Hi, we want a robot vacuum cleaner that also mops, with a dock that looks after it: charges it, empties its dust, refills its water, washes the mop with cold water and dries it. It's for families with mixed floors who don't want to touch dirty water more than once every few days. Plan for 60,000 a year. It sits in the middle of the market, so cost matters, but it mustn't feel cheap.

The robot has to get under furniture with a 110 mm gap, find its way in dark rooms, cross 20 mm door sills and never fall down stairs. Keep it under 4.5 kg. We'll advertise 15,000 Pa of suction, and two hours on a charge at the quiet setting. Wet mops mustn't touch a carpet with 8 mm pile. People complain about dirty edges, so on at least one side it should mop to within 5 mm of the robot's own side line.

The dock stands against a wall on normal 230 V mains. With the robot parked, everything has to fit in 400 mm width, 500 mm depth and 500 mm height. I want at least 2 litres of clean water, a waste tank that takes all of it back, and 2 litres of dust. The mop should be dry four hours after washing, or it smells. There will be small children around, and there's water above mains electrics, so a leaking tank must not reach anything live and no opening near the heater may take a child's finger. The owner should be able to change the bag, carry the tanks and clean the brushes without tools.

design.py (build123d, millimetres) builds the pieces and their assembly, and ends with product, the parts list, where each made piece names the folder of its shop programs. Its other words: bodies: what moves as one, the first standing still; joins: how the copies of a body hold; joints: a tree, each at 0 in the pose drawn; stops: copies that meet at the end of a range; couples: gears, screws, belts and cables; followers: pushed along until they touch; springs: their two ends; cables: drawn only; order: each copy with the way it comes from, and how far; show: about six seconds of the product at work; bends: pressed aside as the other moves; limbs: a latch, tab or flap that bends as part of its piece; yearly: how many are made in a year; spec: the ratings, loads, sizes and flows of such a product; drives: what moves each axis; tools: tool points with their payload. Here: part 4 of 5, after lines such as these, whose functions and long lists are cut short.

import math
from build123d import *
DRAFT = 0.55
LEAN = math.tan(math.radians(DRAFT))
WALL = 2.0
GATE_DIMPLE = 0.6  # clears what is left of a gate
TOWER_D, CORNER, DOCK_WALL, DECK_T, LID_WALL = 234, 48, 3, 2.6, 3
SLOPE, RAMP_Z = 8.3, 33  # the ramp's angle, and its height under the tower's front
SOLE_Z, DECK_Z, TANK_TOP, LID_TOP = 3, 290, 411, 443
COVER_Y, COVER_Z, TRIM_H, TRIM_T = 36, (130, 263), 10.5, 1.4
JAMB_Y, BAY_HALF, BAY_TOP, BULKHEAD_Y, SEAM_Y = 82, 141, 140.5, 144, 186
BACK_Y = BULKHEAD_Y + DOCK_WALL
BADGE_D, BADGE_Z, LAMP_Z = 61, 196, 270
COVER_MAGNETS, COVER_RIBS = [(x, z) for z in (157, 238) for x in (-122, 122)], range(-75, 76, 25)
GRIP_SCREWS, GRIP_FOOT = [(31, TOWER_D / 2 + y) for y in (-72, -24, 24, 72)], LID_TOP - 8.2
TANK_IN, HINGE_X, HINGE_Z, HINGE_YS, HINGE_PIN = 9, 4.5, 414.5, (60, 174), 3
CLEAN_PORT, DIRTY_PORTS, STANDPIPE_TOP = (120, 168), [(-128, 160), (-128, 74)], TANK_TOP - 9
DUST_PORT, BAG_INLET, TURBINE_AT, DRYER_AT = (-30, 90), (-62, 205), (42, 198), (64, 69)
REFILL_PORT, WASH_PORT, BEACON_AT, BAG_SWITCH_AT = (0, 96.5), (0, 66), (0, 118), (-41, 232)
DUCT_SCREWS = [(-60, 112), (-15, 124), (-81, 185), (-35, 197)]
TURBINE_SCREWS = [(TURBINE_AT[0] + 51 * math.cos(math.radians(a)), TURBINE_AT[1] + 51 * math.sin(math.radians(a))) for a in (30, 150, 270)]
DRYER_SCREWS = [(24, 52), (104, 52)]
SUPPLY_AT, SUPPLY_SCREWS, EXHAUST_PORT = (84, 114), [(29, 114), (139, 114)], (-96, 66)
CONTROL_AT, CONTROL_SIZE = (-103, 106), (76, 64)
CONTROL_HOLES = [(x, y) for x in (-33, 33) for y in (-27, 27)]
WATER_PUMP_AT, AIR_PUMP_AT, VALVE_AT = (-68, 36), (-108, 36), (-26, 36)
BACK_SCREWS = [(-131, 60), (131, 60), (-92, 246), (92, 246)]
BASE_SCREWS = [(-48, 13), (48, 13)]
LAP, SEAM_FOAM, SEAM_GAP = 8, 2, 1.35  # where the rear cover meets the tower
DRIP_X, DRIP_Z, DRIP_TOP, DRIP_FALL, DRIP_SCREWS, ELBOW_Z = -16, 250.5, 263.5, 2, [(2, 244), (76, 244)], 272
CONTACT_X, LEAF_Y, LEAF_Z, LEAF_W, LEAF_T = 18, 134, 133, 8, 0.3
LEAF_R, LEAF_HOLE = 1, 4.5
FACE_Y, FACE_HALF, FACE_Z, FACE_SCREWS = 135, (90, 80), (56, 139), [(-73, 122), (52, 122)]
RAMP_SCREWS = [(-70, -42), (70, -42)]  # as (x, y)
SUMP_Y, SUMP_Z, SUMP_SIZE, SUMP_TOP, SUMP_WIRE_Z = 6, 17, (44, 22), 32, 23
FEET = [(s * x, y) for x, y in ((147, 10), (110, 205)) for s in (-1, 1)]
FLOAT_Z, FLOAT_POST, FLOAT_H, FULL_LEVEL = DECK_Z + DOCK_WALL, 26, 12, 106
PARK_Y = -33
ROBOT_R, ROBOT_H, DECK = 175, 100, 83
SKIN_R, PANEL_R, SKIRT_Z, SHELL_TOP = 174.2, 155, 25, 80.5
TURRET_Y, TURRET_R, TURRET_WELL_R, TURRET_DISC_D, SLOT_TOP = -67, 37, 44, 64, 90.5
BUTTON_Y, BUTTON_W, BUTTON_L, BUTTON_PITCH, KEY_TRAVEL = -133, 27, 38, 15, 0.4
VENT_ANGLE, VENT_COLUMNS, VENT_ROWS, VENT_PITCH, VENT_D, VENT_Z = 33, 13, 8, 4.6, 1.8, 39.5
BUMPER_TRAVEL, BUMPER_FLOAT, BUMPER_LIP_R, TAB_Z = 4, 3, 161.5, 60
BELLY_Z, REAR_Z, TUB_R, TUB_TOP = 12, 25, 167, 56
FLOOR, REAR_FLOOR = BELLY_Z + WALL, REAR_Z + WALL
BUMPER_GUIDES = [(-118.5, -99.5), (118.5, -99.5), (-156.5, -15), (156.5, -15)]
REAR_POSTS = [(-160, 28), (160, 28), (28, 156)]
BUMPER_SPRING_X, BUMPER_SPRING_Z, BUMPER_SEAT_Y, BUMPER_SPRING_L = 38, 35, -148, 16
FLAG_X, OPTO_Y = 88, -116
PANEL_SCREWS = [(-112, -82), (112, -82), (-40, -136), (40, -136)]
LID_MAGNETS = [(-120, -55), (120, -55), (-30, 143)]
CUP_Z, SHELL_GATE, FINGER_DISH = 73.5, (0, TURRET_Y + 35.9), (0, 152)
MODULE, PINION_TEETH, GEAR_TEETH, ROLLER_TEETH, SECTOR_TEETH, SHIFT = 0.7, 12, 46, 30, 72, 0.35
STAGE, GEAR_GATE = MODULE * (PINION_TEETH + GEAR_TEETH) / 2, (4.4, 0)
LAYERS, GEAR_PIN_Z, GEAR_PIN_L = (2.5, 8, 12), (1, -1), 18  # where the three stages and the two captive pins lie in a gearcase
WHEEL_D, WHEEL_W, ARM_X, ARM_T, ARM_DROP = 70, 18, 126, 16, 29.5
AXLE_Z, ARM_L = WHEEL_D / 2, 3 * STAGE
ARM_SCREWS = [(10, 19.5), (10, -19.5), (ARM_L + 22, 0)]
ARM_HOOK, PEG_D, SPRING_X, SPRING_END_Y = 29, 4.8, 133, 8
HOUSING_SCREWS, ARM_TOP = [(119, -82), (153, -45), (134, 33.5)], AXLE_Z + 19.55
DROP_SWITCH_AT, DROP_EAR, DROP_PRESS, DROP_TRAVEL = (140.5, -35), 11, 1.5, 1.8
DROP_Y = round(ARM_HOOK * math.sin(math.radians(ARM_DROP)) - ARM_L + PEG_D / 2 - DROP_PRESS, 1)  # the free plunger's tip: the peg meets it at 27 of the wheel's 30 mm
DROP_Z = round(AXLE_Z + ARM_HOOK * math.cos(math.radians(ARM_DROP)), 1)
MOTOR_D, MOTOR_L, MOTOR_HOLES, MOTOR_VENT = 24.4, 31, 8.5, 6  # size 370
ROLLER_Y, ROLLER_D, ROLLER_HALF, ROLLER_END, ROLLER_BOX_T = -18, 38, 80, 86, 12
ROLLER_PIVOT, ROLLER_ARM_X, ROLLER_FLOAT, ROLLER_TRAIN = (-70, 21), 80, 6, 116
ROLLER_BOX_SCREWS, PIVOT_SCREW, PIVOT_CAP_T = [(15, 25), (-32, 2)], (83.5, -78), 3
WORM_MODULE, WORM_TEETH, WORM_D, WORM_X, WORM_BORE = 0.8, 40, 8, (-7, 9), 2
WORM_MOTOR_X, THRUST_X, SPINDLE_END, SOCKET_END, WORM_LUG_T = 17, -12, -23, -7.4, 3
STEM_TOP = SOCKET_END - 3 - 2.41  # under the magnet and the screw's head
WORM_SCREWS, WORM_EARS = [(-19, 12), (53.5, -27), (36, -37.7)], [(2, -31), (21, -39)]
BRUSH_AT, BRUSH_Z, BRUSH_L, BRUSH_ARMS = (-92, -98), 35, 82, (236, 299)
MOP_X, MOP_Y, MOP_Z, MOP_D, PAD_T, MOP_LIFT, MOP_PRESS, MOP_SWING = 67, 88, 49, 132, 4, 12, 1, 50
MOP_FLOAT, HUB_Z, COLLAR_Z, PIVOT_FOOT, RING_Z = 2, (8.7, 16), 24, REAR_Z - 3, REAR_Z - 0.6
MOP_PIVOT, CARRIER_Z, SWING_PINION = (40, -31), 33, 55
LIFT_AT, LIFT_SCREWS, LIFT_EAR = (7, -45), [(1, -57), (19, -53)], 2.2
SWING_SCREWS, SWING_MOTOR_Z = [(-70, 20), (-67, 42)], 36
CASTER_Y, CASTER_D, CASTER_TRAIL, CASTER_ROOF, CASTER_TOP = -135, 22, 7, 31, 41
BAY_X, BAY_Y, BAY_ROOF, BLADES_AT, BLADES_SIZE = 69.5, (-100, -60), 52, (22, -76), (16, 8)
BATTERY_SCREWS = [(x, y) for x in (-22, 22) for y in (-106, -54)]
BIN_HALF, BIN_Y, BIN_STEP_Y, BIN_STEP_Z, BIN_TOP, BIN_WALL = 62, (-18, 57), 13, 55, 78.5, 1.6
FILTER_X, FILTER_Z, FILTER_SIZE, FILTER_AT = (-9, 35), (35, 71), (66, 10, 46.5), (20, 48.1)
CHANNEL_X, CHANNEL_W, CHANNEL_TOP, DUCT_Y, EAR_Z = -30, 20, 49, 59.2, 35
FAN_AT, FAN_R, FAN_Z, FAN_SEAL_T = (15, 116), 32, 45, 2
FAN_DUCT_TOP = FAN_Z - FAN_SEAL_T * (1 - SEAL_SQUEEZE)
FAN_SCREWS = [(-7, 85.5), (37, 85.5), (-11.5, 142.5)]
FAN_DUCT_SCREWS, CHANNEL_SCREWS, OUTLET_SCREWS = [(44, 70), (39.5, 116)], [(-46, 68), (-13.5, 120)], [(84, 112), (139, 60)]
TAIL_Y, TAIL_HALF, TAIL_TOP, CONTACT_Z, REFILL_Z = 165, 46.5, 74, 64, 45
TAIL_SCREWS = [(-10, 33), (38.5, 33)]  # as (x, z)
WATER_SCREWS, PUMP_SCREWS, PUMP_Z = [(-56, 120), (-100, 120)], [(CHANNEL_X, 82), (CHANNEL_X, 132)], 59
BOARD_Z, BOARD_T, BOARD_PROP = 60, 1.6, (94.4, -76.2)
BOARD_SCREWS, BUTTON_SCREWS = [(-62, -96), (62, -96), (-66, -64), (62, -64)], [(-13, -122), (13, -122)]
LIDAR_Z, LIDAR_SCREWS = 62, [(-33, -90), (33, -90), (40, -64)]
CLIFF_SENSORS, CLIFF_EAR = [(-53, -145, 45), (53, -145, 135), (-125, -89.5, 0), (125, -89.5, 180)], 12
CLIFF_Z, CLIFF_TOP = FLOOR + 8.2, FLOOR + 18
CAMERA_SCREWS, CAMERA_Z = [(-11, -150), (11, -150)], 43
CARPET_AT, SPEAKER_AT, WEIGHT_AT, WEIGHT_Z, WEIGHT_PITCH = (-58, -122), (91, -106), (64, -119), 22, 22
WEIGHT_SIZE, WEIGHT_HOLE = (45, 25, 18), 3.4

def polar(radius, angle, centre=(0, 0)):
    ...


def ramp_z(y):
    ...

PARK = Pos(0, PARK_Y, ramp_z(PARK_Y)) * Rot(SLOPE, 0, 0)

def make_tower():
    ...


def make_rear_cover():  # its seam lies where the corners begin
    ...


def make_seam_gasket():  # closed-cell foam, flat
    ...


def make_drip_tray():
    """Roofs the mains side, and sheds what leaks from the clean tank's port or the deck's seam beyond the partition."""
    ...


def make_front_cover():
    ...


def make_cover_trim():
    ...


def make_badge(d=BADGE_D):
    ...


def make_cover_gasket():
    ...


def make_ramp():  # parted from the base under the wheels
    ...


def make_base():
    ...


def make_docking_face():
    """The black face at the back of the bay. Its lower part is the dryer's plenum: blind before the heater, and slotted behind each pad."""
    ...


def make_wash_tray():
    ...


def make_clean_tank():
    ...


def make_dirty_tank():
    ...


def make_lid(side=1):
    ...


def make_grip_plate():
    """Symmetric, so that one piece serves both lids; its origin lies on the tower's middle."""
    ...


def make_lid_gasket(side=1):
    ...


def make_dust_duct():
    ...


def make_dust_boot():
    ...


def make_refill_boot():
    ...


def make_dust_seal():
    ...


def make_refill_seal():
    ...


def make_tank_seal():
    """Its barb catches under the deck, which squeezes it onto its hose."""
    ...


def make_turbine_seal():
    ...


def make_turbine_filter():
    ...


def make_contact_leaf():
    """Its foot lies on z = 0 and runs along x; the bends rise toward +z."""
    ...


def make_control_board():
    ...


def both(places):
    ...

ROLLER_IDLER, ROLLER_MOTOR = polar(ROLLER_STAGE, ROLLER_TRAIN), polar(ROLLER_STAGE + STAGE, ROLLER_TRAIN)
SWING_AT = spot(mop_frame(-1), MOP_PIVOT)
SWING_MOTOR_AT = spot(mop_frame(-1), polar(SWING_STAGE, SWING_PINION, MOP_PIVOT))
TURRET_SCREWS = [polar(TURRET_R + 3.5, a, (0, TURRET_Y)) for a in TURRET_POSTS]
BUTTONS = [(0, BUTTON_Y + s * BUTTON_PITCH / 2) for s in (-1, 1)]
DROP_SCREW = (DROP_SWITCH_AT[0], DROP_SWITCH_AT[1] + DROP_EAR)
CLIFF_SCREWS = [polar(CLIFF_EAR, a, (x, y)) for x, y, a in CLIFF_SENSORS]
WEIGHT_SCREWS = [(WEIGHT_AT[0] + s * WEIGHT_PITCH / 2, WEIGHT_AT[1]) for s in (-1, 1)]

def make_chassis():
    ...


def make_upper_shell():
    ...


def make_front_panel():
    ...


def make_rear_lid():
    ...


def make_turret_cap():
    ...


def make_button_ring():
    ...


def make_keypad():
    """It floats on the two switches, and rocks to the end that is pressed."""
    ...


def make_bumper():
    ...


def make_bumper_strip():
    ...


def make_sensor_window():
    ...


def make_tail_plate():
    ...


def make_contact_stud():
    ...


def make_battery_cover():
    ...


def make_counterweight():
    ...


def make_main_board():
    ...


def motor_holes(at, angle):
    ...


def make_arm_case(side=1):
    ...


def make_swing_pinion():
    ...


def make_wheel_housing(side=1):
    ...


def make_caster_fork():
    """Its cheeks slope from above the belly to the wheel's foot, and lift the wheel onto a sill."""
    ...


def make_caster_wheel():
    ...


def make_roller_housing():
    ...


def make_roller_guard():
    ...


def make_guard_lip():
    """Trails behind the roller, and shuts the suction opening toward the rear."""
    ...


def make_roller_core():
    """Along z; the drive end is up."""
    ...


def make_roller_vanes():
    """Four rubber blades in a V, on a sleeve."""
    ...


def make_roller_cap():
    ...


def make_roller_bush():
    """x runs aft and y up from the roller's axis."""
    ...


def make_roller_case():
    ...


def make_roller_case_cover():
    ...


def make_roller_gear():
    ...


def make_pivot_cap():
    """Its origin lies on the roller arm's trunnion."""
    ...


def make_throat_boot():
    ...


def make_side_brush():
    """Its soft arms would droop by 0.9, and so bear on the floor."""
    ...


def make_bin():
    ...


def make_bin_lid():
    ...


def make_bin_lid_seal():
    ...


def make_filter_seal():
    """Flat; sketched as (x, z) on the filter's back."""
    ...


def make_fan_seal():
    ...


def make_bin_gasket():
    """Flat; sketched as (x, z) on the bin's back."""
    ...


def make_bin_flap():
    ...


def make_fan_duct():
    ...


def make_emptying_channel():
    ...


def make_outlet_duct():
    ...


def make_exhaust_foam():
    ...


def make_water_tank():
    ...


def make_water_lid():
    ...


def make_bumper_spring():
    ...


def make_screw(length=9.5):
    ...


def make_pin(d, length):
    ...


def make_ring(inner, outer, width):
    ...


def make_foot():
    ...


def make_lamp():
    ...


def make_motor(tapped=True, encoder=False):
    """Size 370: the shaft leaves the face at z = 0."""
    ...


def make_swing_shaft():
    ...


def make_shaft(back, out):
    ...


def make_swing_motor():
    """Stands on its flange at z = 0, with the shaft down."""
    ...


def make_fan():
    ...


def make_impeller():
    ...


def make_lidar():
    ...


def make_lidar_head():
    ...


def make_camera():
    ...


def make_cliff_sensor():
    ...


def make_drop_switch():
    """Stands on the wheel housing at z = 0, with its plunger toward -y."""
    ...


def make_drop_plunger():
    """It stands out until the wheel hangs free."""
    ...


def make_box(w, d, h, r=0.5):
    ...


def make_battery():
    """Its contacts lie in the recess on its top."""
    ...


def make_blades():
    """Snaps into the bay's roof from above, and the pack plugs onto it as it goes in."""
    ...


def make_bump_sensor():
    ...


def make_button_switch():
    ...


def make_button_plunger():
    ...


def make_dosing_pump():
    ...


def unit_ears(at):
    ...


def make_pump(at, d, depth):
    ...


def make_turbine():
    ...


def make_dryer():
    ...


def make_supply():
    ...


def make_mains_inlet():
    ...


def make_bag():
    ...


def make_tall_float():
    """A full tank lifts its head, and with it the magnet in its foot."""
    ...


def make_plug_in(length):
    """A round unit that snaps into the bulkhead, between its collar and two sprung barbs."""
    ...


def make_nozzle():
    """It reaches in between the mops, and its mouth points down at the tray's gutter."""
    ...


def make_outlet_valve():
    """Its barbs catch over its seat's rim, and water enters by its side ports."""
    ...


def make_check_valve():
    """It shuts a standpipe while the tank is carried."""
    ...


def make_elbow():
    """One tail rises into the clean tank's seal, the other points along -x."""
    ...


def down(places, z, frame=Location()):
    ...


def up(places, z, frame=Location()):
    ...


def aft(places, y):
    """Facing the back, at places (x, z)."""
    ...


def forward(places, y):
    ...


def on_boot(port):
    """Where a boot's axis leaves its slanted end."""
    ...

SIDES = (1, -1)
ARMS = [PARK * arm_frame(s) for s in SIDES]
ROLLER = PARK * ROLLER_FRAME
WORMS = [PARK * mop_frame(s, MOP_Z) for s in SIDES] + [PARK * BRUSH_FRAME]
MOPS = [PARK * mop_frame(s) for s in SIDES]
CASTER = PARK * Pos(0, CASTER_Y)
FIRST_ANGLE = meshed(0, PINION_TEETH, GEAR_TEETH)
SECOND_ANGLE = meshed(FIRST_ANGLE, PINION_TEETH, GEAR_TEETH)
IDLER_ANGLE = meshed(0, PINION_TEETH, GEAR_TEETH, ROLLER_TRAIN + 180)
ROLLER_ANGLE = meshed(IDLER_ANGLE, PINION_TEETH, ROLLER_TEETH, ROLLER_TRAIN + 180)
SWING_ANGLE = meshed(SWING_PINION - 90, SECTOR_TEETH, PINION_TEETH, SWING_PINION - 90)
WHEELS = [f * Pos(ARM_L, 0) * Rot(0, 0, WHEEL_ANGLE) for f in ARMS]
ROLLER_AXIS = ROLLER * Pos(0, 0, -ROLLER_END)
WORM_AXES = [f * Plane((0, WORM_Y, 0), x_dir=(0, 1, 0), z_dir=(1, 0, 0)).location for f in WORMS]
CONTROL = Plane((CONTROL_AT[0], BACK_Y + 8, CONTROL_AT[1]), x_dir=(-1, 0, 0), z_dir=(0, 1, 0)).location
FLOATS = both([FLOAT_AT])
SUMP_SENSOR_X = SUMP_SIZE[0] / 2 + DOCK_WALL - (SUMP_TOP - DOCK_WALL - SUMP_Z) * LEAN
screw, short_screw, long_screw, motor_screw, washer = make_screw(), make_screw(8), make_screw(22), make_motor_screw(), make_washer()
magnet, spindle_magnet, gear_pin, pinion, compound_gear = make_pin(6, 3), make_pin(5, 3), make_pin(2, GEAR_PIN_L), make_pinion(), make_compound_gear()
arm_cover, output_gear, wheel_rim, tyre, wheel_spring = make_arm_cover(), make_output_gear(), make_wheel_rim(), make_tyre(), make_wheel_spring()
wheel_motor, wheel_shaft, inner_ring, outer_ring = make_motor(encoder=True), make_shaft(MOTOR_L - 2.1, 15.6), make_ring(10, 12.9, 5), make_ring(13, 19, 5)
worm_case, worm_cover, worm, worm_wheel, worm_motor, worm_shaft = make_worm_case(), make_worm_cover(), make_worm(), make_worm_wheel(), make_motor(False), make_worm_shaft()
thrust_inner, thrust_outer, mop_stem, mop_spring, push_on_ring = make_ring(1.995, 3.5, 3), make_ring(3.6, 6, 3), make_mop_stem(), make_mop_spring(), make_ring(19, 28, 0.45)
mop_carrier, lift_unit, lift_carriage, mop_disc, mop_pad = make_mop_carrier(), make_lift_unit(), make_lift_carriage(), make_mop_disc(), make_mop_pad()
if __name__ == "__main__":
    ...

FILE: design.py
    pivot_cap, cliff_sensor, drop_switch, bumper_spring, contact_stud = make_pivot_cap(), make_cliff_sensor(), make_drop_switch(), make_bumper_spring(), make_contact_stud()
    bump_sensor, button_switch, contact_leaf, tank_seal, grip_plate = make_bump_sensor(), make_button_switch(), make_contact_leaf(), make_tank_seal(), make_grip_plate()
    level_sensor, foot, weight_screw, button_plunger = make_box(20, 12, 3), make_foot(), make_screw(25), make_button_plunger()
    hinge_pin, seal_washer, drop_plunger = make_pin(HINGE_PIN, 10), make_ring(3, 6.4, 1), make_drop_plunger()
    control_holes = [(CONTROL_AT[0] + x, CONTROL_AT[1] + z) for x, z in CONTROL_HOLES]
    leaves = [(s * CONTACT_X, LEAF_Z) for s in SIDES]
    assembly = Compound(children=[
        Location() * make_tower(),  # Tower-1
        Location() * make_base(),  # Base-1
        Location() * make_ramp(),  # Ramp-1
        Location() * make_rear_cover(),  # Rear cover-1
        forward([(0, 0)], SEAM_Y + SEAM_GAP)[0] * make_seam_gasket(),  # Seam gasket-1
        Location() * make_drip_tray(),  # Drip tray-1
        *[f * screw for f in aft(DRIP_SCREWS, BACK_Y + 10)],  # Drip tray screw
        Location() * make_front_cover(),  # Front cover-1
        Location() * make_cover_trim(),  # Cover trim-1
        forward([(0, BADGE_Z)], 1.5)[0] * make_badge(),  # Badge-1
        forward([(0, 0)], 6 + DOCK_WALL)[0] * make_cover_gasket(),  # Cover gasket-1
        *[f * magnet for f in forward(COVER_MAGNETS, COVER_Y + 0.3)],  # Cover magnet
        *[f * magnet for f in aft(COVER_MAGNETS, COVER_Y + 0.3)],  # Tower magnet
        forward([(0, LAMP_Z)], 6.2)[0] * make_lamp(),  # Dock lamp-1
        PARK * make_wash_tray(),  # Wash tray-1
        *[f * foot for f in down(FEET, 1)],  # Foot
        *[f * screw for f in up(RAMP_SCREWS, 10)],  # Ramp screw
        *[f * screw for f in aft(BASE_SCREWS, BACK_Y + 10.4)],  # Base screw
        *[f * screw for f in aft(BACK_SCREWS, BACK_Y + 10)],  # Rear cover screw
        Location() * make_docking_face(),  # Docking face-1
        *[f * screw for f in aft(FACE_SCREWS, BACK_Y)],  # Docking face screw
        Location() * make_dust_duct(),  # Dust duct-1
        Location() * make_dust_boot(),  # Dust boot-1
        Location() * make_refill_boot(),  # Refill boot-1
        on_boot(DUST_PORT) * make_dust_seal(),  # Dust port seal-1
        on_boot(REFILL_PORT) * make_refill_seal(),  # Refill port seal-1
        Location() * make_bag(),  # Dust bag-1
        forward([TURBINE_AT], BULKHEAD_Y)[0] * make_turbine_filter(),  # Motor filter-1
        aft([TURBINE_AT], BACK_Y)[0] * make_turbine_seal(),  # Suction motor seal-1
        Location() * make_turbine(),  # Suction motor-1
        Location() * make_dryer(),  # Dryer-1
        Location() * make_supply(),  # Power supply-1
        Location() * make_pump(WATER_PUMP_AT, 27, 48),  # Water pump-1
        Location() * make_pump(AIR_PUMP_AT, 28, 52),  # Vacuum pump-1
        Location() * make_pump(VALVE_AT, 20, 32),  # Solenoid valve-1
        CONTROL * make_control_board(),  # Control board-1
        *[f * screw for f in aft(DUCT_SCREWS + TURBINE_SCREWS + DRYER_SCREWS + SUPPLY_SCREWS + unit_ears(WATER_PUMP_AT) + unit_ears(AIR_PUMP_AT) + unit_ears(VALVE_AT), BACK_Y + 10)],  # Unit screw
        *[f * short_screw for f in aft(control_holes, BACK_Y + 8 + BOARD_T)],  # Control board screw
        *[Plane((x, LEAF_Y, z + LEAF_HOLE), x_dir=(0, 0, -1), z_dir=(0, -1, 0)).location * contact_leaf for x, z in leaves],  # Contact leaf
        *[f * screw for f in forward(leaves, LEAF_Y - LEAF_T)],  # Contact screw
        forward([WASH_PORT], BACK_Y)[0] * make_nozzle(),  # Wash nozzle-1
        forward([BEACON_AT], BACK_Y)[0] * make_plug_in(12),  # Docking beacon-1
        forward([BAG_SWITCH_AT], BACK_Y)[0] * make_plug_in(9),  # Bag switch-1
        Location() * make_mains_inlet(),  # Mains inlet-1
        *[f * tank_seal for f in down([CLEAN_PORT, *DIRTY_PORTS], DECK_Z)],  # Tank seal
        *[Pos(x, y, DECK_Z - DECK_T - (SEAM_Y + 1 - y) * LEAN) * Rot(180 + DRAFT, 0, 0) * level_sensor for x, y in FLOATS],  # Tank sensor
        Pos(*CLEAN_PORT, ELBOW_Z) * make_elbow(),  # Hose elbow-1
        Pos(SUMP_SENSOR_X, SUMP_Y, SUMP_Z) * Rot(0, 90 + DRAFT, 0) * make_box(8, 10, 3),  # Sump sensor-1
        Location() * make_clean_tank(),  # Clean tank-1
        Location() * make_dirty_tank(),  # Dirty tank-1
        Location() * make_lid(),  # Clean tank lid-1
        Location() * make_lid(-1),  # Dirty tank lid-1
        *[aft([(s * HINGE_X, HINGE_Z)], y - 5)[0] * hinge_pin for s in SIDES for y in HINGE_YS],  # Hinge pin
        Location() * make_lid_gasket(),  # Clean lid gasket-1
        Location() * make_lid_gasket(-1),  # Dirty lid gasket-1
        *[Pos(0, TOWER_D / 2) * Rot(0, 0, a) * grip_plate for a in (0, 180)],  # Grip plate
        *[f * seal_washer for f in up(both(GRIP_SCREWS), GRIP_FOOT - WALL)],  # Grip washer
        *[f * screw for f in up(both(GRIP_SCREWS), GRIP_FOOT - WALL - 1)],  # Grip screw
        Pos(*CLEAN_PORT, DECK_Z + 6.2) * make_outlet_valve(),  # Outlet valve-1
        Pos(*DIRTY_PORTS[0], STANDPIPE_TOP) * make_check_valve(),  # Waste valve-1
        Pos(*DIRTY_PORTS[1], STANDPIPE_TOP) * make_check_valve(),  # Air valve-1
        Pos(*FLOATS[0], FLOAT_Z) * make_ring(7.4, 24, FLOAT_H),  # Clean float-1
        Pos(*FLOATS[1], FLOAT_Z) * make_tall_float(),  # Dirty float-1
        *[f * washer for f in down(FLOATS, FLOAT_Z + FLOAT_POST)],  # Float washer
        *[f * screw for f in down(FLOATS, FLOAT_Z + FLOAT_POST + 0.8)],  # Float screw
        PARK * make_chassis(),  # Chassis-1
        PARK * make_upper_shell(),  # Upper shell-1
        *[f * screw for f in up(BUMPER_GUIDES + REAR_POSTS, TAB_Z - WALL, PARK)],  # Shell screw
        PARK * make_front_panel(),  # Front panel-1
        PARK * make_rear_lid(),  # Rear lid-1
        PARK * make_turret_cap(),  # Turret cap-1
        PARK * Pos(0, TURRET_Y, ROBOT_H - 0.5) * make_badge(TURRET_DISC_D),  # Turret disc-1
        *[f * short_screw for f in up(PANEL_SCREWS + TURRET_SCREWS, CUP_Z - 1.8, PARK)],  # Panel screw
        *[f * magnet for f in down(LID_MAGNETS, SHELL_TOP - 2.6, PARK)],  # Lid magnet
        *[f * magnet for f in down(LID_MAGNETS, SHELL_TOP - 5.6, PARK)],  # Shell magnet
        PARK * make_button_ring(),  # Button ring-1
        PARK * make_keypad(),  # Keypad-1
        PARK * make_bumper(),  # Bumper-1
        PARK * make_bumper_strip(),  # Bumper strip-1
        PARK * make_sensor_window(),  # Sensor window-1
        *[PARK * f * bumper_spring for f in forward([(s * BUMPER_SPRING_X, BUMPER_SPRING_Z) for s in SIDES], BUMPER_SEAT_Y)],  # Bumper spring
        PARK * make_tail_plate(),  # Tail plate-1
        *[PARK * f * contact_stud for f in aft([(s * CONTACT_X, CONTACT_Z) for s in SIDES], TAIL_Y)],  # Charge contact
        PARK * forward([(0, CONTACT_Z)], TAIL_Y - WALL)[0] * make_box(16, 10, 5),  # Docking sensor-1
        *[PARK * f * screw for f in aft(TAIL_SCREWS, TAIL_Y)],  # Tail screw
        PARK * Pos(0, sum(BAY_Y) / 2, FLOOR) * make_battery(),  # Battery-1
        PARK * Pos(*BLADES_AT, BAY_ROOF) * make_blades(),  # Battery connector-1
        PARK * make_battery_cover(),  # Battery cover-1
        *[f * screw for f in up(BATTERY_SCREWS, BELLY_Z, PARK)],  # Battery cover screw
        PARK * Pos(*WEIGHT_AT, WEIGHT_Z) * make_counterweight(),  # Counterweight-1
        *[f * weight_screw for f in down(WEIGHT_SCREWS, WEIGHT_Z + WEIGHT_SIZE[2], PARK)],  # Counterweight screw
        PARK * Pos(0, 0, BOARD_Z) * make_main_board(),  # Main board-1
        *[f * short_screw for f in down(BOARD_SCREWS + BUTTON_SCREWS, BOARD_Z + BOARD_T, PARK)],  # Main board screw
        *[f * button_switch for f in down(BUTTONS, BOARD_Z + BOARD_T, PARK)],  # Button switch
        *[f * button_plunger for f in down(BUTTONS, BOARD_Z + BOARD_T, PARK)],  # Button plunger
        *[f * bump_sensor for f in down(both([(FLAG_X, OPTO_Y)]), BOARD_Z + BOARD_T, PARK)],  # Bump sensor
        PARK * make_lidar(),  # Lidar-1
        PARK * Pos(0, TURRET_Y) * make_lidar_head(),  # Lidar head-1
        *[f * screw for f in down(LIDAR_SCREWS, LIDAR_Z + WALL, PARK)],  # Lidar screw
        PARK * make_camera(),  # Camera module-1
        *[f * screw for f in down(CAMERA_SCREWS, CAMERA_Z + WALL, PARK)],  # Camera screw
        *[PARK * Pos(x, y) * Rot(0, 0, a) * cliff_sensor for x, y, a in CLIFF_SENSORS],  # Cliff sensor
        *[f * screw for f in down(CLIFF_SCREWS, CLIFF_Z + WALL, PARK)],  # Cliff sensor screw
        PARK * Pos(*CARPET_AT, BELLY_Z) * make_pin(14, 7),  # Carpet sensor-1
        PARK * Pos(*SPEAKER_AT, FLOOR) * make_pin(20, 6),  # Speaker-1
        ARMS[0] * make_arm_case(),  # Left wheel arm-1
        ARMS[1] * make_arm_case(-1),  # Right wheel arm-1
        *[f * arm_cover for f in ARMS],  # Arm cover
        *[p * screw for f in ARMS for p in down(ARM_SCREWS, ARM_T + WALL, f)],  # Arm screw
        *[f * wheel_motor for f in ARMS],  # Wheel motor
        *[f * wheel_shaft for f in ARMS],  # Wheel motor rotor
        *[p * motor_screw for f in ARMS for p in down(motor_holes((0, 0), 0), WALL, f)],  # Wheel motor screw
        *[f * Pos(0, 0, ARM_T - GATE_DIMPLE - 6) * pinion for f in ARMS],  # Wheel pinion
        *[f * Pos(k * STAGE, 0, z) * gear_pin for f in ARMS for k, z in enumerate(GEAR_PIN_Z, 1)],  # Gear pin
        *[f * Pos(STAGE, 0, LAYERS[2]) * Rot(0, 0, FIRST_ANGLE) * compound_gear for f in ARMS],  # First gear
        *[f * Pos(2 * STAGE, 0, LAYERS[1]) * Rot(0, 0, SECOND_ANGLE) * compound_gear for f in ARMS],  # Second gear
        *[f * output_gear for f in WHEELS],  # Output gear
        *[f * Pos(0, 0, -3) * inner_ring for f in WHEELS],  # Wheel bearing inner ring
        *[f * Pos(0, 0, -3) * outer_ring for f in WHEELS],  # Wheel bearing outer ring
        *[f * wheel_rim for f in WHEELS],  # Wheel rim
        *[f * tyre for f in WHEELS],  # Tyre
        *[up([(0, 0)], -13, f)[0] * screw for f in WHEELS],  # Wheel screw
        PARK * make_wheel_housing(),  # Left wheel housing-1
        PARK * make_wheel_housing(-1),  # Right wheel housing-1
        *[f * screw for f in down(both(HOUSING_SCREWS), AXLE_Z + WALL, PARK)],  # Housing screw
        *[PARK * f * wheel_spring for f in aft([(s * SPRING_X, AXLE_Z + ARM_HOOK) for s in SIDES], PEG_D / 2 - ARM_L)],  # Wheel spring
        *[f * drop_switch for f in down(both([DROP_SWITCH_AT]), ARM_TOP + WALL, PARK)],  # Drop switch
        *[PARK * f * drop_plunger for f in aft(both([(DROP_SWITCH_AT[0], DROP_Z)]), DROP_Y)],  # Drop plunger
        *[f * screw for f in down(both([DROP_SCREW]), ARM_TOP + 12.2, PARK)],  # Drop switch screw
        CASTER * make_caster_fork(),  # Caster fork-1
        CASTER * Pos(0, CASTER_TRAIL, CASTER_D / 2) * Rot(0, 90, 0) * make_caster_wheel(),  # Caster wheel-1
        CASTER * Pos(-10, CASTER_TRAIL, CASTER_D / 2) * Rot(0, 90, 0) * make_pin(3, 20),  # Caster axle-1
        CASTER * Pos(0, 0, CASTER_TOP + 0.2) * washer,  # Caster washer-1
        CASTER * Pos(0, 0, CASTER_TOP + 1) * screw,  # Caster screw-1
        PARK * make_roller_housing(),  # Roller housing-1
        PARK * make_roller_guard(),  # Roller guard-1
        PARK * make_guard_lip(),  # Guard lip-1
        PARK * make_throat_boot(),  # Throat boot-1
        *[f * pivot_cap for f in down(both([(PIVOT_SCREW[0], ROLLER_PIVOT[0])]), ROLLER_PIVOT[1], PARK)],  # Pivot cap
        *[f * screw for f in down(both([PIVOT_SCREW]), ROLLER_PIVOT[1] + PIVOT_CAP_T, PARK)],  # Pivot cap screw
        ROLLER_AXIS * Rot(0, 0, ROLLER_ANGLE) * make_roller_core(),  # Roller core-1
        ROLLER_AXIS * make_roller_vanes(),  # Roller blades-1
        ROLLER_AXIS * make_roller_cap(),  # Roller end cap-1
        ROLLER_AXIS * make_roller_bush(),  # Roller bush-1
        ROLLER * make_roller_case(),  # Roller gearcase-1
        ROLLER * make_roller_case_cover(),  # Roller gearcase cover-1
        *[f * long_screw for f in down(ROLLER_BOX_SCREWS, ROLLER_BOX_T + WALL, ROLLER)],  # Roller gearcase screw
        ROLLER * Rot(0, 0, ROLLER_ANGLE) * make_roller_gear(),  # Roller gear-1
        ROLLER * Pos(*ROLLER_IDLER, LAYERS[1]) * Rot(0, 0, IDLER_ANGLE) * compound_gear,  # Roller first gear-1
        ROLLER * Pos(*ROLLER_IDLER) * make_pin(2, 14),  # Roller gear pin-1
        ROLLER * Pos(*ROLLER_MOTOR, ROLLER_BOX_T - GATE_DIMPLE - 6) * pinion,  # Roller pinion-1
        ROLLER * Pos(*ROLLER_MOTOR) * Rot(0, 0, ROLLER_TRAIN) * make_motor(),  # Roller motor-1
        ROLLER * Pos(*ROLLER_MOTOR) * make_shaft(MOTOR_L - 2.1, 11.6),  # Roller motor rotor-1
        *[f * motor_screw for f in down(motor_holes(ROLLER_MOTOR, ROLLER_TRAIN), WALL, ROLLER)],  # Roller motor screw
        *[f * worm_case for f in WORMS],  # Worm case
        *[f * worm_cover for f in WORMS],  # Worm cover
        *[p * screw for f in WORMS for p in down(WORM_SCREWS, WORM_LUG_T, f)],  # Worm cover screw
        *[p * screw for f in WORMS for p in down(WORM_EARS, 0, f)],  # Worm case screw
        *[f * Pos(0, 0, WORM_MOTOR_X) * Rot(180, 0, 0) * worm_motor for f in WORM_AXES],  # Spindle motor
        *[f * Pos(0, 0, WORM_MOTOR_X) * Rot(180, 0, 0) * worm_shaft for f in WORM_AXES],  # Spindle motor rotor
        *[f * worm for f in WORM_AXES],  # Worm
        *[f * Pos(0, 0, THRUST_X) * thrust_inner for f in WORM_AXES],  # Worm bearing inner ring
        *[f * Pos(0, 0, THRUST_X) * thrust_outer for f in WORM_AXES],  # Worm bearing outer ring
        *[f * worm_wheel for f in WORMS],  # Worm wheel
        *[f * Pos(0, 0, SOCKET_END - 3) * spindle_magnet for f in WORMS],  # Spindle magnet
        *[f * Pos(0, 0, STEM_TOP) * short_screw for f in WORMS],  # Stem screw
        PARK * Pos(*BRUSH_AT) * make_side_brush(),  # Side brush-1
        *[f * mop_stem for f in MOPS],  # Mop stem
        *[f * Pos(0, 0, HUB_Z[1]) * mop_spring for f in MOPS],  # Mop spring
        *[f * mop_disc for f in MOPS],  # Mop disc
        *[up([(0, 0)], HUB_Z[0] - MOP_FLOAT, f)[0] * washer for f in MOPS],  # Mop washer
        *[up([(0, 0)], HUB_Z[0] - MOP_FLOAT - 0.8, f)[0] * screw for f in MOPS],  # Mop screw
        *[f * mop_pad for f in MOPS],  # Mop pad
        *[f * mop_carrier for f in MOPS],  # Mop carrier
        *[f * Pos(0, 0, RING_Z) * push_on_ring for f in MOPS],  # Carrier ring
        *[up([MOP_PIVOT], PIVOT_FOOT, f)[0] * washer for f in MOPS],  # Carrier washer
        *[up([MOP_PIVOT], PIVOT_FOOT - 0.8, f)[0] * screw for f in MOPS],  # Carrier screw
        *[f * Pos(0, 0, CARRIER_Z) * lift_unit for f in MOPS],  # Lift unit
        *[f * Pos(0, 0, CARRIER_Z) * lift_carriage for f in MOPS],  # Lift carriage
        *[p * short_screw for f in MOPS for p in down(LIFT_SCREWS, CARRIER_Z + LIFT_EAR, f)],  # Lift unit screw
        PARK * Pos(*SWING_MOTOR_AT, SWING_MOTOR_Z) * make_swing_motor(),  # Swing motor-1
        PARK * Pos(*SWING_MOTOR_AT, SWING_MOTOR_Z) * Rot(0, 0, SWING_ANGLE) * make_swing_shaft(),  # Swing motor shaft-1
        PARK * Pos(*SWING_MOTOR_AT, SWING_MOTOR_Z - 7.6) * Rot(0, 0, SWING_ANGLE) * make_swing_pinion(),  # Swing pinion-1
        *[f * screw for f in down(SWING_SCREWS, SWING_MOTOR_Z + WALL, PARK)],  # Swing motor screw
        PARK * make_bin(),  # Bin-1
        PARK * make_bin_lid(),  # Bin lid-1
        PARK * make_bin_lid_seal(),  # Bin lid seal-1
        PARK * Pos(*FILTER_AT, REAR_FLOOR + BIN_WALL) * make_box(*FILTER_SIZE),  # Bin filter-1
        PARK * forward([(0, 0)], FILTER_AT[1] + FILTER_SIZE[1] / 2 + 3)[0] * make_filter_seal(),  # Filter seal-1
        PARK * forward([(0, 0)], DUCT_Y + 1.5)[0] * make_bin_gasket(),  # Bin gasket-1
        PARK * forward([(0, 0)], BIN_Y[1] + 0.75)[0] * make_bin_flap(),  # Bin flap-1
        PARK * make_fan_duct(),  # Fan duct-1
        PARK * make_emptying_channel(),  # Emptying channel-1
        PARK * make_outlet_duct(),  # Outlet duct-1
        PARK * Plane((*polar(SKIN_R - 14, VENT_ANGLE), REAR_FLOOR), x_dir=(*polar(1, VENT_ANGLE + 90), 0), z_dir=(*polar(1, VENT_ANGLE), 0)).location * make_exhaust_foam(),  # Exhaust foam-1
        PARK * make_water_tank(),  # Water tank-1
        PARK * make_water_lid(),  # Water tank lid-1
        *[f * screw for f in down(FAN_DUCT_SCREWS + CHANNEL_SCREWS + OUTLET_SCREWS + WATER_SCREWS, EAR_Z + WALL, PARK)],  # Duct screw
        PARK * Pos(*FAN_AT, FAN_DUCT_TOP) * make_fan_seal(),  # Fan seal-1
        PARK * make_fan(),  # Fan-1
        PARK * Pos(*FAN_AT, FAN_Z) * make_impeller(),  # Fan impeller-1
        *[f * screw for f in down(FAN_SCREWS, FAN_Z + WALL, PARK)],  # Fan screw
        PARK * make_dosing_pump(),  # Dosing pump-1
        *[f * screw for f in down(PUMP_SCREWS, PUMP_Z + WALL, PARK)],  # Dosing pump screw
    ])


# ---- The product ----
def point(frame, *at):
    return [round(v, 3) for v in (frame * Pos(*at)).position]


def way(frame, *along):
    return [round(v, 6) for v in (frame * Pos(*along)).position - frame.position]


def back(along):
    return [-v for v in along]


def n(name, *numbers):
    return [f"{name}-{k}" for k in numbers or (1,)]


def run(name, last, first=1):
    return n(name, *range(first, last + 1))


def made(material, finish, *names, **words):
    return {name: {"folder": name.lower().replace(" ", "_"), "material": material, "finish": finish, **words} for name in names}


def bought(what, *names, **words):
    return {name: {"bought": what, **words} for name in names}


def put(names, along=None, travel=100, **words):
    return {"put": names, **({"from": along, "travel": travel} if along else {}), **words}


def group(name, steps, along, travel=100, **words):
    return [{"group": name, "steps": steps}, put(["@" + name], along, travel, **words)]


def members(steps):
    return [name for step in steps for name in (members(step["steps"]) if "group" in step else step["put"]) if name[0] != "@"]


def joint(name, kind, on, at, axis, span=None, **words):
    """Each joint moves the body of its own name."""
    return {"name": name, "type": kind, "on": on, "moves": name, "at": at, "axis": axis, **({"range": span} if span else {}), **words}


def gears(follows, drive, ratio, *between):
    return {"follows": follows, "drive": drive, "ratio": ratio, "between": list(between)}


def drive(name, fixed, moving, rated, peak, speed):
    return {"joint": name, "by": [fixed, moving], "rated": rated, "peak": peak, "speed": speed}


X, Y, Z = [1, 0, 0], [0, 1, 0], [0, 0, 1]
UP, AFT = way(PARK, *Z), way(PARK, *Y)
DOWN = back(UP)
HANDS, SPINDLES, TANKS = ("left", "right"), ("left mop", "right mop", "side brush"), ("clean", "dirty")
REDUCTION = GEAR_TEETH / PINION_TEETH
OUT, DROP = 345, ramp_z(PARK_Y)  # from the dock to the floor in front of it
TANK_LIFTS, LID_OPEN = (60, 360), 109.5  # the tanks are carried off one by one, and opened at the sink
WHITE, BLACK, GREY, DARK, SMOKED = "#f4f4f2 plastic", "#1c1c1e plastic", "#8e9194 plastic", "#3a3c3f plastic", "#2b2b2d smoked plastic"
STAINLESS = {"material": "stainless steel 304", "finish": "stainless steel"}
MOTOR_THREADS = [{"male": False, "d": 2.5, "pitch": 0.45, "from": [0, y, 0], "to": [0, y, -4.5]} for y in (-MOTOR_HOLES, MOTOR_HOLES)]

pieces = {
    **made("ABS V0", WHITE, "Tower", "Rear cover", "Drip tray"),
    **made("ABS", WHITE, "Base", "Ramp", "Front cover", "Upper shell", "Front panel", "Rear lid", "Turret cap", "Bumper", "Keypad"),
    **made("ABS", "#d2d4d6 plastic", "Cover trim"),
    **made("ABS", "#f2df16 plastic", "Button ring"),
    **made("ABS", BLACK, "Clean tank lid", "Dirty tank lid", "Grip plate", "Tail plate", "Docking face"),
    **made("PC", SMOKED, "Clean tank", "Dirty tank"),  # the clean tank's fill line, 78 mm above its floor, is printed on and not drawn
    **made("PC", "#0c0c0e plastic", "Sensor window"),  # a dark tint that the camera and its lasers see through
    **made("PC", "clear", "Bin"),
    **made("PC-ABS V0", "#e9e9e7 plastic", "Chassis", "Battery cover"),
    **made("ABS", DARK, "Left wheel housing", "Right wheel housing", "Roller housing", "Roller guard", "Fan duct", "Emptying channel", "Outlet duct", "Dust duct", "Bin lid", "Roller core"),
    **made("ABS", GREY, "Wheel rim", "Mop disc"),
    **made("PP", WHITE, "Wash tray", "Water tank", "Water tank lid"),
    **made("acetal (POM)", "#ecebe4 plastic", "Output gear", "Roller gear", "Worm wheel", "Roller end cap", "Roller bush", "Pivot cap", "Swing pinion", "Mop stem"),
    **made("acetal (POM)", "#ecebe4 plastic", "Wheel pinion", "Roller pinion", folder="pinion"),
    **made("acetal (POM)", "#ecebe4 plastic", "First gear", "Second gear", "Roller first gear", folder="compound_gear"),
    **made("PA6", BLACK, "Caster fork", "Caster wheel", "Worm case", "Worm cover", "Mop carrier", "Left wheel arm", "Right wheel arm", "Arm cover", "Roller gearcase", "Roller gearcase cover"),
    **made("TPU", BLACK, "Tyre", "Bumper strip", "Side brush"),
    **made("rubber EPDM", "#f2df16 rubber", "Roller blades"),
    **made("silicone", "black rubber", "Tank seal", "Throat boot"),
    **made("rubber EPDM", "black rubber", "Bin flap", "Dust boot", "Refill boot", "Clean lid gasket", "Dirty lid gasket", "Bin lid seal", "Guard lip"),
    **made("foam", "dark grey foam", "Cover gasket", "Suction motor seal", "Motor filter", "Bin gasket", "Exhaust foam", "Dust port seal", "Refill port seal", "Filter seal", "Fan seal", "Seam gasket"),
    **made("felt", "#dcc53a felt", "Mop pad"),
    **made("aluminium 5052-H32", "aluminium", "Badge", "Turret disc"),
    **made("phosphor bronze", "nickel", "Contact leaf", flexible=True),
    **made("brass C260", "nickel", "Charge contact"),
    **made("brass C360", "brass", "Worm"),

    **made("mild steel S235", "zinc steel", "Counterweight"),
    **made("spring steel", "steel", "Wheel spring", "Bumper spring"), **made("stainless steel 304", "stainless steel", "Mop spring"),
    **made("FR4", "green", "Main board", "Control board"),
    **bought("TAPPING 2.9x9.5", "Ramp screw", "Base screw", "Rear cover screw", "Drip tray screw", "Docking face screw", "Unit screw", "Contact screw", "Shell screw", "Tail screw", "Battery cover screw", "Lidar screw", "Camera screw",
             "Arm screw", "Wheel screw", "Housing screw", "Caster screw", "Worm cover screw", "Worm case screw", "Carrier screw", "Swing motor screw", "Duct screw", "Fan screw",
             "Cliff sensor screw", "Drop switch screw", "Pivot cap screw", "Dosing pump screw"),
    **bought("TAPPING 2.9x9.5", "Float screw", "Grip screw", "Mop screw", **STAINLESS), **bought("ISO7089 M4", "Float washer", "Mop washer", **STAINLESS),
    **bought("push-on retaining ring 19 x 28, stainless", "Carrier ring", grams=1, **STAINLESS),
    **bought("bonded sealing washer M3, stainless with EPDM", "Grip washer", grams=0.15, **STAINLESS),
    **bought("TAPPING 2.9x8", "Control board screw", "Panel screw", "Main board screw", "Stem screw", "Lift unit screw"),
    **bought("TAPPING 2.9x22", "Roller gearcase screw"), **bought("TAPPING 2.9x25", "Counterweight screw"),
    **bought("ISO7045 M2.5x5", "Wheel motor screw", "Roller motor screw"),  # with a locking patch
    **bought("ISO7089 M4", "Caster washer", "Carrier washer"),
    **bought("ISO2338 2x18", "Gear pin"), **bought("ISO2338 2x14", "Roller gear pin"),
    **bought("grooved pin ISO 8741 3 x 20 A2", "Caster axle", grams=1.1, **STAINLESS), **bought("grooved pin ISO 8741 3 x 10 A2", "Hinge pin", grams=0.55, **STAINLESS),
    **bought("MAGNET 6x3", "Cover magnet", "Tower magnet", "Lid magnet", "Shell magnet"), **bought("MAGNET 5x3", "Spindle magnet"),
    **bought("sealed ball bearing 6800-2RS 10 x 19 x 5", "Wheel bearing inner ring", finish="steel", grams=1.8), **bought("sealed ball bearing 6800-2RS 10 x 19 x 5", "Wheel bearing outer ring", finish="steel", grams=3.4),
    **bought("shielded ball bearing 692ZZ 2 x 6 x 3", "Worm bearing inner ring", finish="steel", grams=0.1), **bought("shielded ball bearing 692ZZ 2 x 6 x 3", "Worm bearing outer ring", finish="steel", grams=0.3),
    **bought("LED 3", "Dock lamp", finish="grey plastic"),
    **bought("self-adhesive rubber foot 10 x 1", "Foot", finish="black rubber", material="rubber", grams=0.1),
    **bought("fleece dust bag 2.3 l with collar", "Dust bag", finish="white fabric", grams=24),
    **bought("suction motor 230 V 1000 W with thermal cut-out", "Suction motor", finish="steel", grams=950),  # its impeller, and those of the dryer and the pumps, are not drawn
    **bought("PTC dryer 230 V 70 W with blower, thermostat and thermal fuse", "Dryer", finish=BLACK, grams=165),
    **bought("enclosed power supply 100-240 V to 20 V 2 A with fuse 6.3 A and two load relays", "Power supply", finish=BLACK, grams=220),
    **bought("solenoid water pump 20 V 8 W", "Water pump", finish=BLACK, grams=95),
    **bought("diaphragm vacuum pump 20 V 5 W", "Vacuum pump", finish="steel", grams=85),
    **bought("three-way solenoid valve 20 V 2 W", "Solenoid valve", finish=BLACK, grams=35),
    **bought("snap-in nozzle 90 degrees with 4 mm hose tail", "Wash nozzle", finish=WHITE, grams=1),
    **bought("snap-in infrared docking transceiver 3.3 V with left and right beams", "Docking beacon", finish=BLACK, grams=1),
    **bought("snap-in plunger switch 3.3 V", "Bag switch", finish=BLACK, grams=1),  # one piece, as the bag's collar holds it pressed
    **bought("snap-in mains inlet IEC 60320 C18", "Mains inlet", finish=BLACK, grams=12),  # its plug-in cord is left out
    **bought("linear Hall sensor module 3.3 V, 60 mV/mT", "Tank sensor", finish=BLACK, grams=1.2),  # tells apart a sunk float, a lifted float and no tank
    **bought("capacitive water level sensor 3.3 V, sealed", "Sump sensor", finish=BLACK, grams=0.6),
    **bought("snap-in tank outlet check valve 14 mm", "Outlet valve", finish=WHITE, grams=2),
    **bought("flanged cartridge check valve 12 mm, opens upward at 20 mbar", "Waste valve", finish=WHITE, grams=1), **bought("flanged cartridge check valve 12 mm, opens downward at 20 mbar", "Air valve", finish=WHITE, grams=1),
    **bought("barbed hose elbow 8 mm, POM", "Hose elbow", finish=WHITE, grams=1.5),
    **bought("magnetic ring float 24 x 12, N35 ring 14 x 9 x 3 inside", "Clean float", finish=WHITE, grams=3), **bought("magnetic float with stem 30 x 106, N35 ring 14 x 9 x 3 inside", "Dirty float", finish=WHITE, grams=8),
    **bought("lithium-ion battery pack 14.4 V 5.2 Ah with protection board and thermistor", "Battery", finish="blue plastic", grams=400),
    **bought("snap-in blade battery connector, 3 poles, 15 A", "Battery connector", finish=BLACK, grams=3),
    **bought("infrared docking transceiver 3.3 V", "Docking sensor", finish=BLACK, grams=1.2),
    **bought("tactile switch 6 x 6 x 13", "Button switch", finish=BLACK, grams=0.3), **bought("tactile switch 6 x 6 x 13", "Button plunger", finish=BLACK, grams=0.1),
    **bought("slotted optical switch 3.3 V, 8.4 mm gap", "Bump sensor", finish=BLACK, grams=0.5),
    **bought("lidar unit 5 V 2 W with motor", "Lidar", finish=BLACK, grams=105), **bought("lidar unit 5 V 2 W with motor", "Lidar head", finish=BLACK, grams=55),
    **bought("camera and twin line laser module 5 V 1 W", "Camera module", finish=BLACK, grams=24),
    **bought("infrared cliff sensor 3.3 V", "Cliff sensor", finish=BLACK, grams=1.6),
    **bought("ultrasonic carpet sensor 5 V", "Carpet sensor", finish=BLACK, grams=2.5),
    **bought("speaker 8 ohm 1 W 20 mm", "Speaker", finish=BLACK, grams=4),
    **bought("plunger microswitch 3.3 V", "Drop switch", finish=BLACK, grams=1.1), **bought("plunger microswitch 3.3 V", "Drop plunger", finish=WHITE, grams=0.1),
    **bought("DC motor 370 12 V 6 W with knurled shaft and magnetic encoder", "Wheel motor", finish="steel", grams=54, threads=MOTOR_THREADS), **bought("DC motor 370 12 V 6 W with knurled shaft and magnetic encoder", "Wheel motor rotor", finish="steel", grams=1.1),
    **bought("DC motor 370 14.4 V 10 W with knurled shaft", "Roller motor", finish="steel", grams=54, threads=MOTOR_THREADS), **bought("DC motor 370 14.4 V 10 W with knurled shaft", "Roller motor rotor", finish="steel", grams=1),
    **bought("DC motor 370 12 V 7 W with long knurled shaft", "Spindle motor", finish="steel", grams=52), **bought("DC motor 370 12 V 7 W with long knurled shaft", "Spindle motor rotor", finish="steel", grams=1.4),
    **bought("lead screw actuator with motor 5 V 1 W and potentiometer, 13 mm stroke, self-locking", "Lift unit", finish="steel", grams=15), **bought("lead screw actuator with motor 5 V 1 W and potentiometer, 13 mm stroke, self-locking", "Lift carriage", finish=BLACK, grams=4),
    **bought("gear motor N20 5 V 1 W 150:1 with 70 mN m slip clutch and output potentiometer", "Swing motor", finish="steel", grams=16), **bought("gear motor N20 5 V 1 W 150:1 with 70 mN m slip clutch and output potentiometer", "Swing motor shaft", finish="steel", grams=0.4),
    **bought("brushless suction fan motor 14.4 V 42 W with driver", "Fan", finish=BLACK, grams=140), **bought("brushless suction fan motor 14.4 V 42 W with driver", "Fan impeller", finish=GREY, grams=10),
    **bought("peristaltic pump 5 V 1 W", "Dosing pump", finish=WHITE, grams=26),
    **bought("pleated filter E11 66 x 46 x 10", "Bin filter", finish="white paper", grams=11),
}


# ---- Order of assembly ----
def wheel_module(k):
    out, name = way(ARMS[k - 1], *Z), HANDS[k - 1]
    return group(name + " wheel module", [
        put(n(name.title() + " wheel arm")), put(n("Gear pin", 2 * k - 1, 2 * k), out, 25), put(n("Wheel bearing inner ring", k) + n("Wheel bearing outer ring", k), out, 25),
        put(n("Wheel motor", k) + n("Wheel motor rotor", k), back(out), 50), put(n("Wheel motor screw", 2 * k - 1, 2 * k), out, 25),
        *(put(n(gear, k), out, 35) for gear in ("Output gear", "Second gear", "First gear", "Wheel pinion", "Arm cover")), put(run("Arm screw", 3 * k, 3 * k - 2), out, 15),
        *group(name + " wheel", [put(n("Wheel rim", k)), put(n("Tyre", k), out, 25)], back(out), 30), put(n("Wheel screw", k), back(out), 20)], UP)


def worm_drive(k):
    tip, lead = way(WORMS[k - 1], -1, 0, 0), round(math.pi * WORM_TEETH * WORM_D)  # the wheel's slanted teeth screw it into mesh
    return [put(n("Worm case", k)),
            *group(SPINDLES[k - 1] + " motor", [put(n("Spindle motor", k) + n("Spindle motor rotor", k)), put(n("Worm", k), tip, 30),
                                                put(n("Worm bearing inner ring", k) + n("Worm bearing outer ring", k), tip, 10)], UP, 30),
            *group(SPINDLES[k - 1] + " spindle", [put(n("Worm wheel", k)), put(n("Spindle magnet", k), DOWN, 25)], UP, 40, lead=lead, at=point(WORMS[k - 1], 0, 0)),
            put(n("Worm cover", k), UP, 20), put(run("Worm cover screw", 3 * k, 3 * k - 2), UP, 20)]


def mop_carrier_set(k):
    return group(SPINDLES[k - 1] + " carrier", [put(n("Mop carrier", k)), put(n("Lift unit", k) + n("Lift carriage", k), UP, 30), put(n("Lift unit screw", 2 * k - 1, 2 * k), UP, 50)], UP)


def mop_set(k):
    return group(SPINDLES[k - 1], [put(n("Mop stem", k)), put(n("Stem screw", k), UP, 15), *(put(n("Mop " + piece, k), DOWN, 25) for piece in ("spring", "disc", "washer", "screw", "pad"))], DOWN, 50)


def tank_set(k):
    name, side = TANKS[k - 1].title(), SIDES[k - 1]
    float_steps = [put(copy, Z, 130) for copy in (n(name + " float"), n("Float washer", k), n("Float screw", k))]
    lid = [put(n(name + " tank lid")), put(n("Grip plate", k), Z, 20), *(put(run(piece, 4 * k, 4 * k - 3), back(Z), 40) for piece in ("Grip washer", "Grip screw")), put(n(name + " lid gasket"), back(Z), 50)]
    tank = [put(n(name + " tank")), *float_steps] + [put(n("Outlet valve"), back(Z), 25) if side > 0 else put(n("Waste valve") + n("Air valve"), Z, 25)]
    swing = {"at": [side * HINGE_X, 0, HINGE_Z], "axis": [0, -side, 0], "angle": 90}
    pins = put(n("Hinge pin", 2 * k - 1, 2 * k), path=[[0, -12, 0], [0, 0, -12], [-side * 20, 0, 0]])
    return group(name + " tank set", [*tank, *group(name + " lid set", lid, Z, 20, turn=swing), pins], Z, 30)


roller_unit = [
    put(n("Roller housing")), put(n("Throat boot"), UP, 20),
    *group("roller", [put(n("Roller core")), put(n("Roller blades"), X, 180), put(n("Roller end cap"), back(X), 15), put(n("Roller bush"), back(X), 15)], DOWN, 50),
    *group("roller drive", [put(n("Roller gearcase")), put(n("Roller gear pin"), X, 20), put(n("Roller motor") + n("Roller motor rotor"), back(X), 30), put(run("Roller motor screw", 2), X, 20),
                            *(put(n(gear), X, 25) for gear in ("Roller gear", "Roller first gear", "Roller pinion", "Roller gearcase cover"))], X, 45),
    put(run("Roller gearcase screw", 2), X, 25),
    *group("guard", [put(n("Roller guard")), put(n("Guard lip"), DOWN, 10)], DOWN, 30)]
top_shell = [
    put(n("Upper shell")), put(run("Shell magnet", 3), UP, 15), put(n("Keypad"), UP, 20), put(n("Button ring"), UP, 15), put(n("Front panel"), UP, 20),
    put(n("Turret cap"), UP, 20), put(n("Turret disc"), UP, 10), put(run("Panel screw", 7), DOWN, 60)]
robot_steps = [
    put(n("Chassis")), put(run("Cliff sensor", 4) + n("Carpet sensor") + n("Speaker") + n("Battery connector"), UP), put(run("Cliff sensor screw", 4), UP),
    *group("caster", [put(n("Caster fork")), put(n("Caster wheel"), DOWN, 25), put(n("Caster axle"), X, 30)], DOWN, 50), put(n("Caster washer"), UP), put(n("Caster screw"), UP),
    put(n("Counterweight"), UP), put(run("Counterweight screw", 2), UP),
    *group("roller unit", roller_unit, UP), put(run("Pivot cap", 2), UP), put(run("Pivot cap screw", 2), UP),
    *wheel_module(1), *wheel_module(2), put(n("Left wheel housing") + n("Right wheel housing"), UP), put(run("Housing screw", 6), UP),
    put(run("Wheel spring", 2), UP, 40), *(put(n("Drop switch", k) + n("Drop plunger", k), UP, 40) for k in (1, 2)), put(run("Drop switch screw", 2), UP, 40),
    *mop_carrier_set(1), *mop_carrier_set(2), put(run("Carrier washer", 2) + run("Carrier ring", 2), DOWN, 30), put(run("Carrier screw", 2), DOWN, 30),
    *group("swing drive", [put(n("Swing motor") + n("Swing motor shaft")), put(n("Swing pinion"), DOWN, 15)], UP), put(run("Swing motor screw", 2), UP),
    *(step for k in (1, 2, 3) for step in group(SPINDLES[k - 1] + " drive", worm_drive(k), UP)), put(run("Worm case screw", 6), UP),
    put(n("Fan duct") + n("Emptying channel"), UP), *group("outlet", [put(n("Outlet duct")), put(n("Exhaust foam"), DOWN, 60)], UP),
    *group("water store", [put(n("Water tank")), put(n("Water tank lid"), UP, 10)], UP), put(run("Duct screw", 8), UP),
    put(n("Fan seal"), UP), put(n("Fan") + n("Fan impeller"), UP), put(run("Fan screw", 3), UP), put(n("Dosing pump"), UP), put(run("Dosing pump screw", 2), UP),
    *group("tail", [put(n("Tail plate")), put(run("Charge contact", 2), AFT, 15), put(n("Docking sensor"), back(AFT), 15)], AFT, 30), put(run("Tail screw", 2), AFT, 20),
    put(n("Camera module"), UP), put(run("Camera screw", 2), UP),
    *group("board", [put(n("Main board")), *(put(n("Button switch", k) + n("Button plunger", k), UP, 15) for k in (1, 2)), put(run("Bump sensor", 2), UP, 15)], UP, 40), put(run("Main board screw", 6), UP, 40),
    put(n("Lidar") + n("Lidar head"), UP, 40), put(run("Lidar screw", 3), UP, 40),
    put(run("Bumper spring", 2), back(AFT), 30),
    *group("bumper set", [put(n("Bumper")), put(n("Bumper strip"), DOWN, 15), put(n("Sensor window"), AFT, 200)], back(AFT), 200),
    *group("top shell", top_shell, UP), put(run("Shell screw", 7), DOWN, 70),
    put(n("Battery"), DOWN, 60), put(n("Battery cover"), DOWN, 20), put(run("Battery cover screw", 4), DOWN, 20),
    *group("bin set", [put(n("Bin")), *group("filter", [put(n("Bin filter")), put(n("Filter seal"), AFT, 10)], UP, 60),
                       *group("bin top", [put(n("Bin lid")), put(n("Bin lid seal"), DOWN, 15)], UP, 15), put(n("Bin flap") + n("Bin gasket"), AFT, 10)], UP),
    *group("lid set", [put(n("Rear lid")), put(run("Lid magnet", 3), DOWN, 10)], UP, 30),
    *mop_set(1), *mop_set(2),
    *group("side brush", [put(n("Side brush")), put(n("Stem screw", 3), UP, 15)], DOWN, 40)]
order = [
    put(n("Tower")), put(run("Tower magnet", 4), back(Y), 45), put(n("Dock lamp") + run("Tank sensor", 2), Y, 190), put(run("Tank seal", 3), Z, 20), put(n("Hose elbow"), back(Z), 15),
    put(n("Docking face"), back(Y), 180), put(run("Docking face screw", 2), Y, 60),
    put(n("Dust boot") + n("Refill boot") + n("Wash nozzle") + run("Contact leaf", 2) + n("Motor filter"), back(Y), 180), put(run("Contact screw", 2) + n("Dust port seal") + n("Refill port seal"), back(Y), 180),
    put(n("Docking beacon") + n("Bag switch") + n("Suction motor seal") + n("Dust duct"), Y, 60),
    put([f"{unit}-1" for unit in ("Suction motor", "Dryer", "Power supply", "Water pump", "Vacuum pump", "Solenoid valve", "Control board")], Y, 60),
    put(run("Unit screw", 17) + run("Control board screw", 4), Y, 90), put(n("Drip tray"), Y, 90), put(run("Drip tray screw", 2), Y, 90),
    put(n("Base"), back(Z), 60), put(n("Sump sensor"), back(Z), 30), put(run("Base screw", 2), Y, 90), put(n("Ramp"), Z, 40), put(run("Ramp screw", 2) + run("Foot", 4), back(Z), 25),
    *group("back", [put(n("Rear cover")), put(n("Mains inlet"), Y, 30), put(n("Seam gasket"), Z, 10)], Y, 90), put(run("Rear cover screw", 4), Y, 90),
    put(n("Dust bag"), back(Y), 150), put(n("Wash tray"), path=[[0, -1, 7.5], [0, -360, 0]]),
    *group("robot", robot_steps, back(Y), 400),
    *group("front", [put(n("Front cover")), put(n("Cover trim"), back(Z), 15), put(n("Badge"), back(Y), 10), put(run("Cover magnet", 4) + n("Cover gasket"), Y, 40)], back(Y), 50),
    *tank_set(1), *tank_set(2)]

# ---- Links, joints and drives ----
links = {
    "caster": n("Caster fork") + n("Caster axle") + n("Caster washer") + n("Caster screw"), "caster wheel": n("Caster wheel"),
    "roller": n("Roller core") + n("Roller blades") + n("Roller end cap") + n("Roller gear"), "roller first gear": n("Roller first gear"), "roller rotor": n("Roller motor rotor") + n("Roller pinion"),
    "mop swing": n("Mop carrier", 2) + n("Carrier ring", 2) + n("Carrier washer", 2) + n("Carrier screw", 2) + n("Lift unit", 2) + n("Lift unit screw", 3, 4), "swing rotor": n("Swing motor shaft") + n("Swing pinion"),
    "front cover": n("Front cover") + n("Cover trim") + n("Badge") + run("Cover magnet", 4) + n("Cover gasket"), "dust bag": n("Dust bag"), "keypad": n("Keypad") + run("Button plunger", 2),
    "lidar": n("Lidar head"), "fan": n("Fan impeller"), "bumper": n("Bumper") + n("Bumper strip") + n("Sensor window")}
joints = [
    joint("robot", "turn-slide", "dock", point(PARK, 0, 0, AXLE_Z), [0, -OUT, -round(DROP)], {"slide": [0, OUT], "turn": [0, SLOPE]}, about=back(X), loose=True, after={"robot.slide": OUT}),
    joint("caster", "hinge", "robot", point(CASTER, 0, 0, CASTER_ROOF), UP), joint("caster wheel", "hinge", "caster", point(CASTER, 0, CASTER_TRAIL, CASTER_D / 2), X),
    joint("roller holder", "hinge", "robot", point(PARK, 0, *ROLLER_PIVOT), X, [0, ROLLER_FLOAT], holds_by="load"),
    joint("roller", "hinge", "roller holder", point(ROLLER, 0, 0), X), joint("roller first gear", "hinge", "roller holder", point(ROLLER, *ROLLER_IDLER), X),
    joint("roller rotor", "hinge", "roller holder", point(ROLLER, *ROLLER_MOTOR), X),
    joint("mop swing", "hinge", "robot", point(PARK, *SWING_AT, REAR_Z), UP, [0, MOP_SWING]), joint("swing rotor", "hinge", "robot", point(PARK, *SWING_MOTOR_AT, SWING_MOTOR_Z), UP),
    joint("lidar", "hinge", "robot", point(PARK, 0, TURRET_Y, DECK), UP), joint("fan", "hinge", "robot", point(PARK, *FAN_AT, FAN_Z), UP),
    joint("front cover", "slide", "dock", [0, COVER_Y, BADGE_Z], back(Y), [0, 190], loose=True),
    joint("dust bag", "slide", "dock", [BAG_INLET[0], BULKHEAD_Y, BAG_INLET[1]], back(Y), [0, 140], loose=True, after={"front cover": 190}),
    joint("keypad", "slide", "robot", point(PARK, 0, BUTTON_Y, DECK), DOWN, [-KEY_TRAVEL, KEY_TRAVEL], holds_by=["Button switch-1", "Button plunger-1"]),
    # The bumper also skews by 0.7 degrees and shifts 3 mm sideways in its triangular windows
    joint("bumper", "slide", "robot", point(PARK, 0, -ROBOT_R, TAB_Z), AFT, [0, BUMPER_TRAVEL])]
couples = [
    gears("roller first gear", "roller", -ROLLER_TEETH / PINION_TEETH, "Roller first gear-1", "Roller gear-1"), gears("roller rotor", "roller first gear", -REDUCTION, "Roller pinion-1", "Roller first gear-1"),
    gears("swing rotor", "mop swing", -SECTOR_TEETH / PINION_TEETH, "Swing pinion-1", "Mop carrier-2")]
drives = [
    drive("roller", "Roller motor-1", "Roller motor rotor-1", 0.06, 0.2, 7200), drive("mop swing", "Swing motor-1", "Swing motor shaft-1", 0.2, 0.42, 60),
    drive("lidar", "Lidar-1", "Lidar head-1", 0.003, 0.01, 1980), drive("fan", "Fan-1", "Fan impeller-1", 0.006, 0.01, 342000)]
stops = [{"joint": "bumper", "at": at, "between": ["Bumper-1", "Upper shell-1"]} for at in (0, BUMPER_TRAVEL)] + [{"joint": "roller holder", "at": 0, "between": ["Roller housing-1", "Chassis-1"]}]
stops += [{"joint": "keypad", "at": -KEY_TRAVEL, "between": ["Keypad-1", "Button ring-1"]}, {"joint": "keypad", "at": KEY_TRAVEL, "between": ["Button plunger-1", "Button switch-1"]}]
springs, followers = [], []
limbs = [{"name": "flap", "of": "Bin flap-1", "box": [[CHANNEL_X - 10, 28, -1], [CHANNEL_X + 10, 47, 2]], "at": point(PARK, CHANNEL_X, BIN_Y[1] + 0.75, 47), "axis": X, "range": [0, 70]}]  # the dock's suction opens it
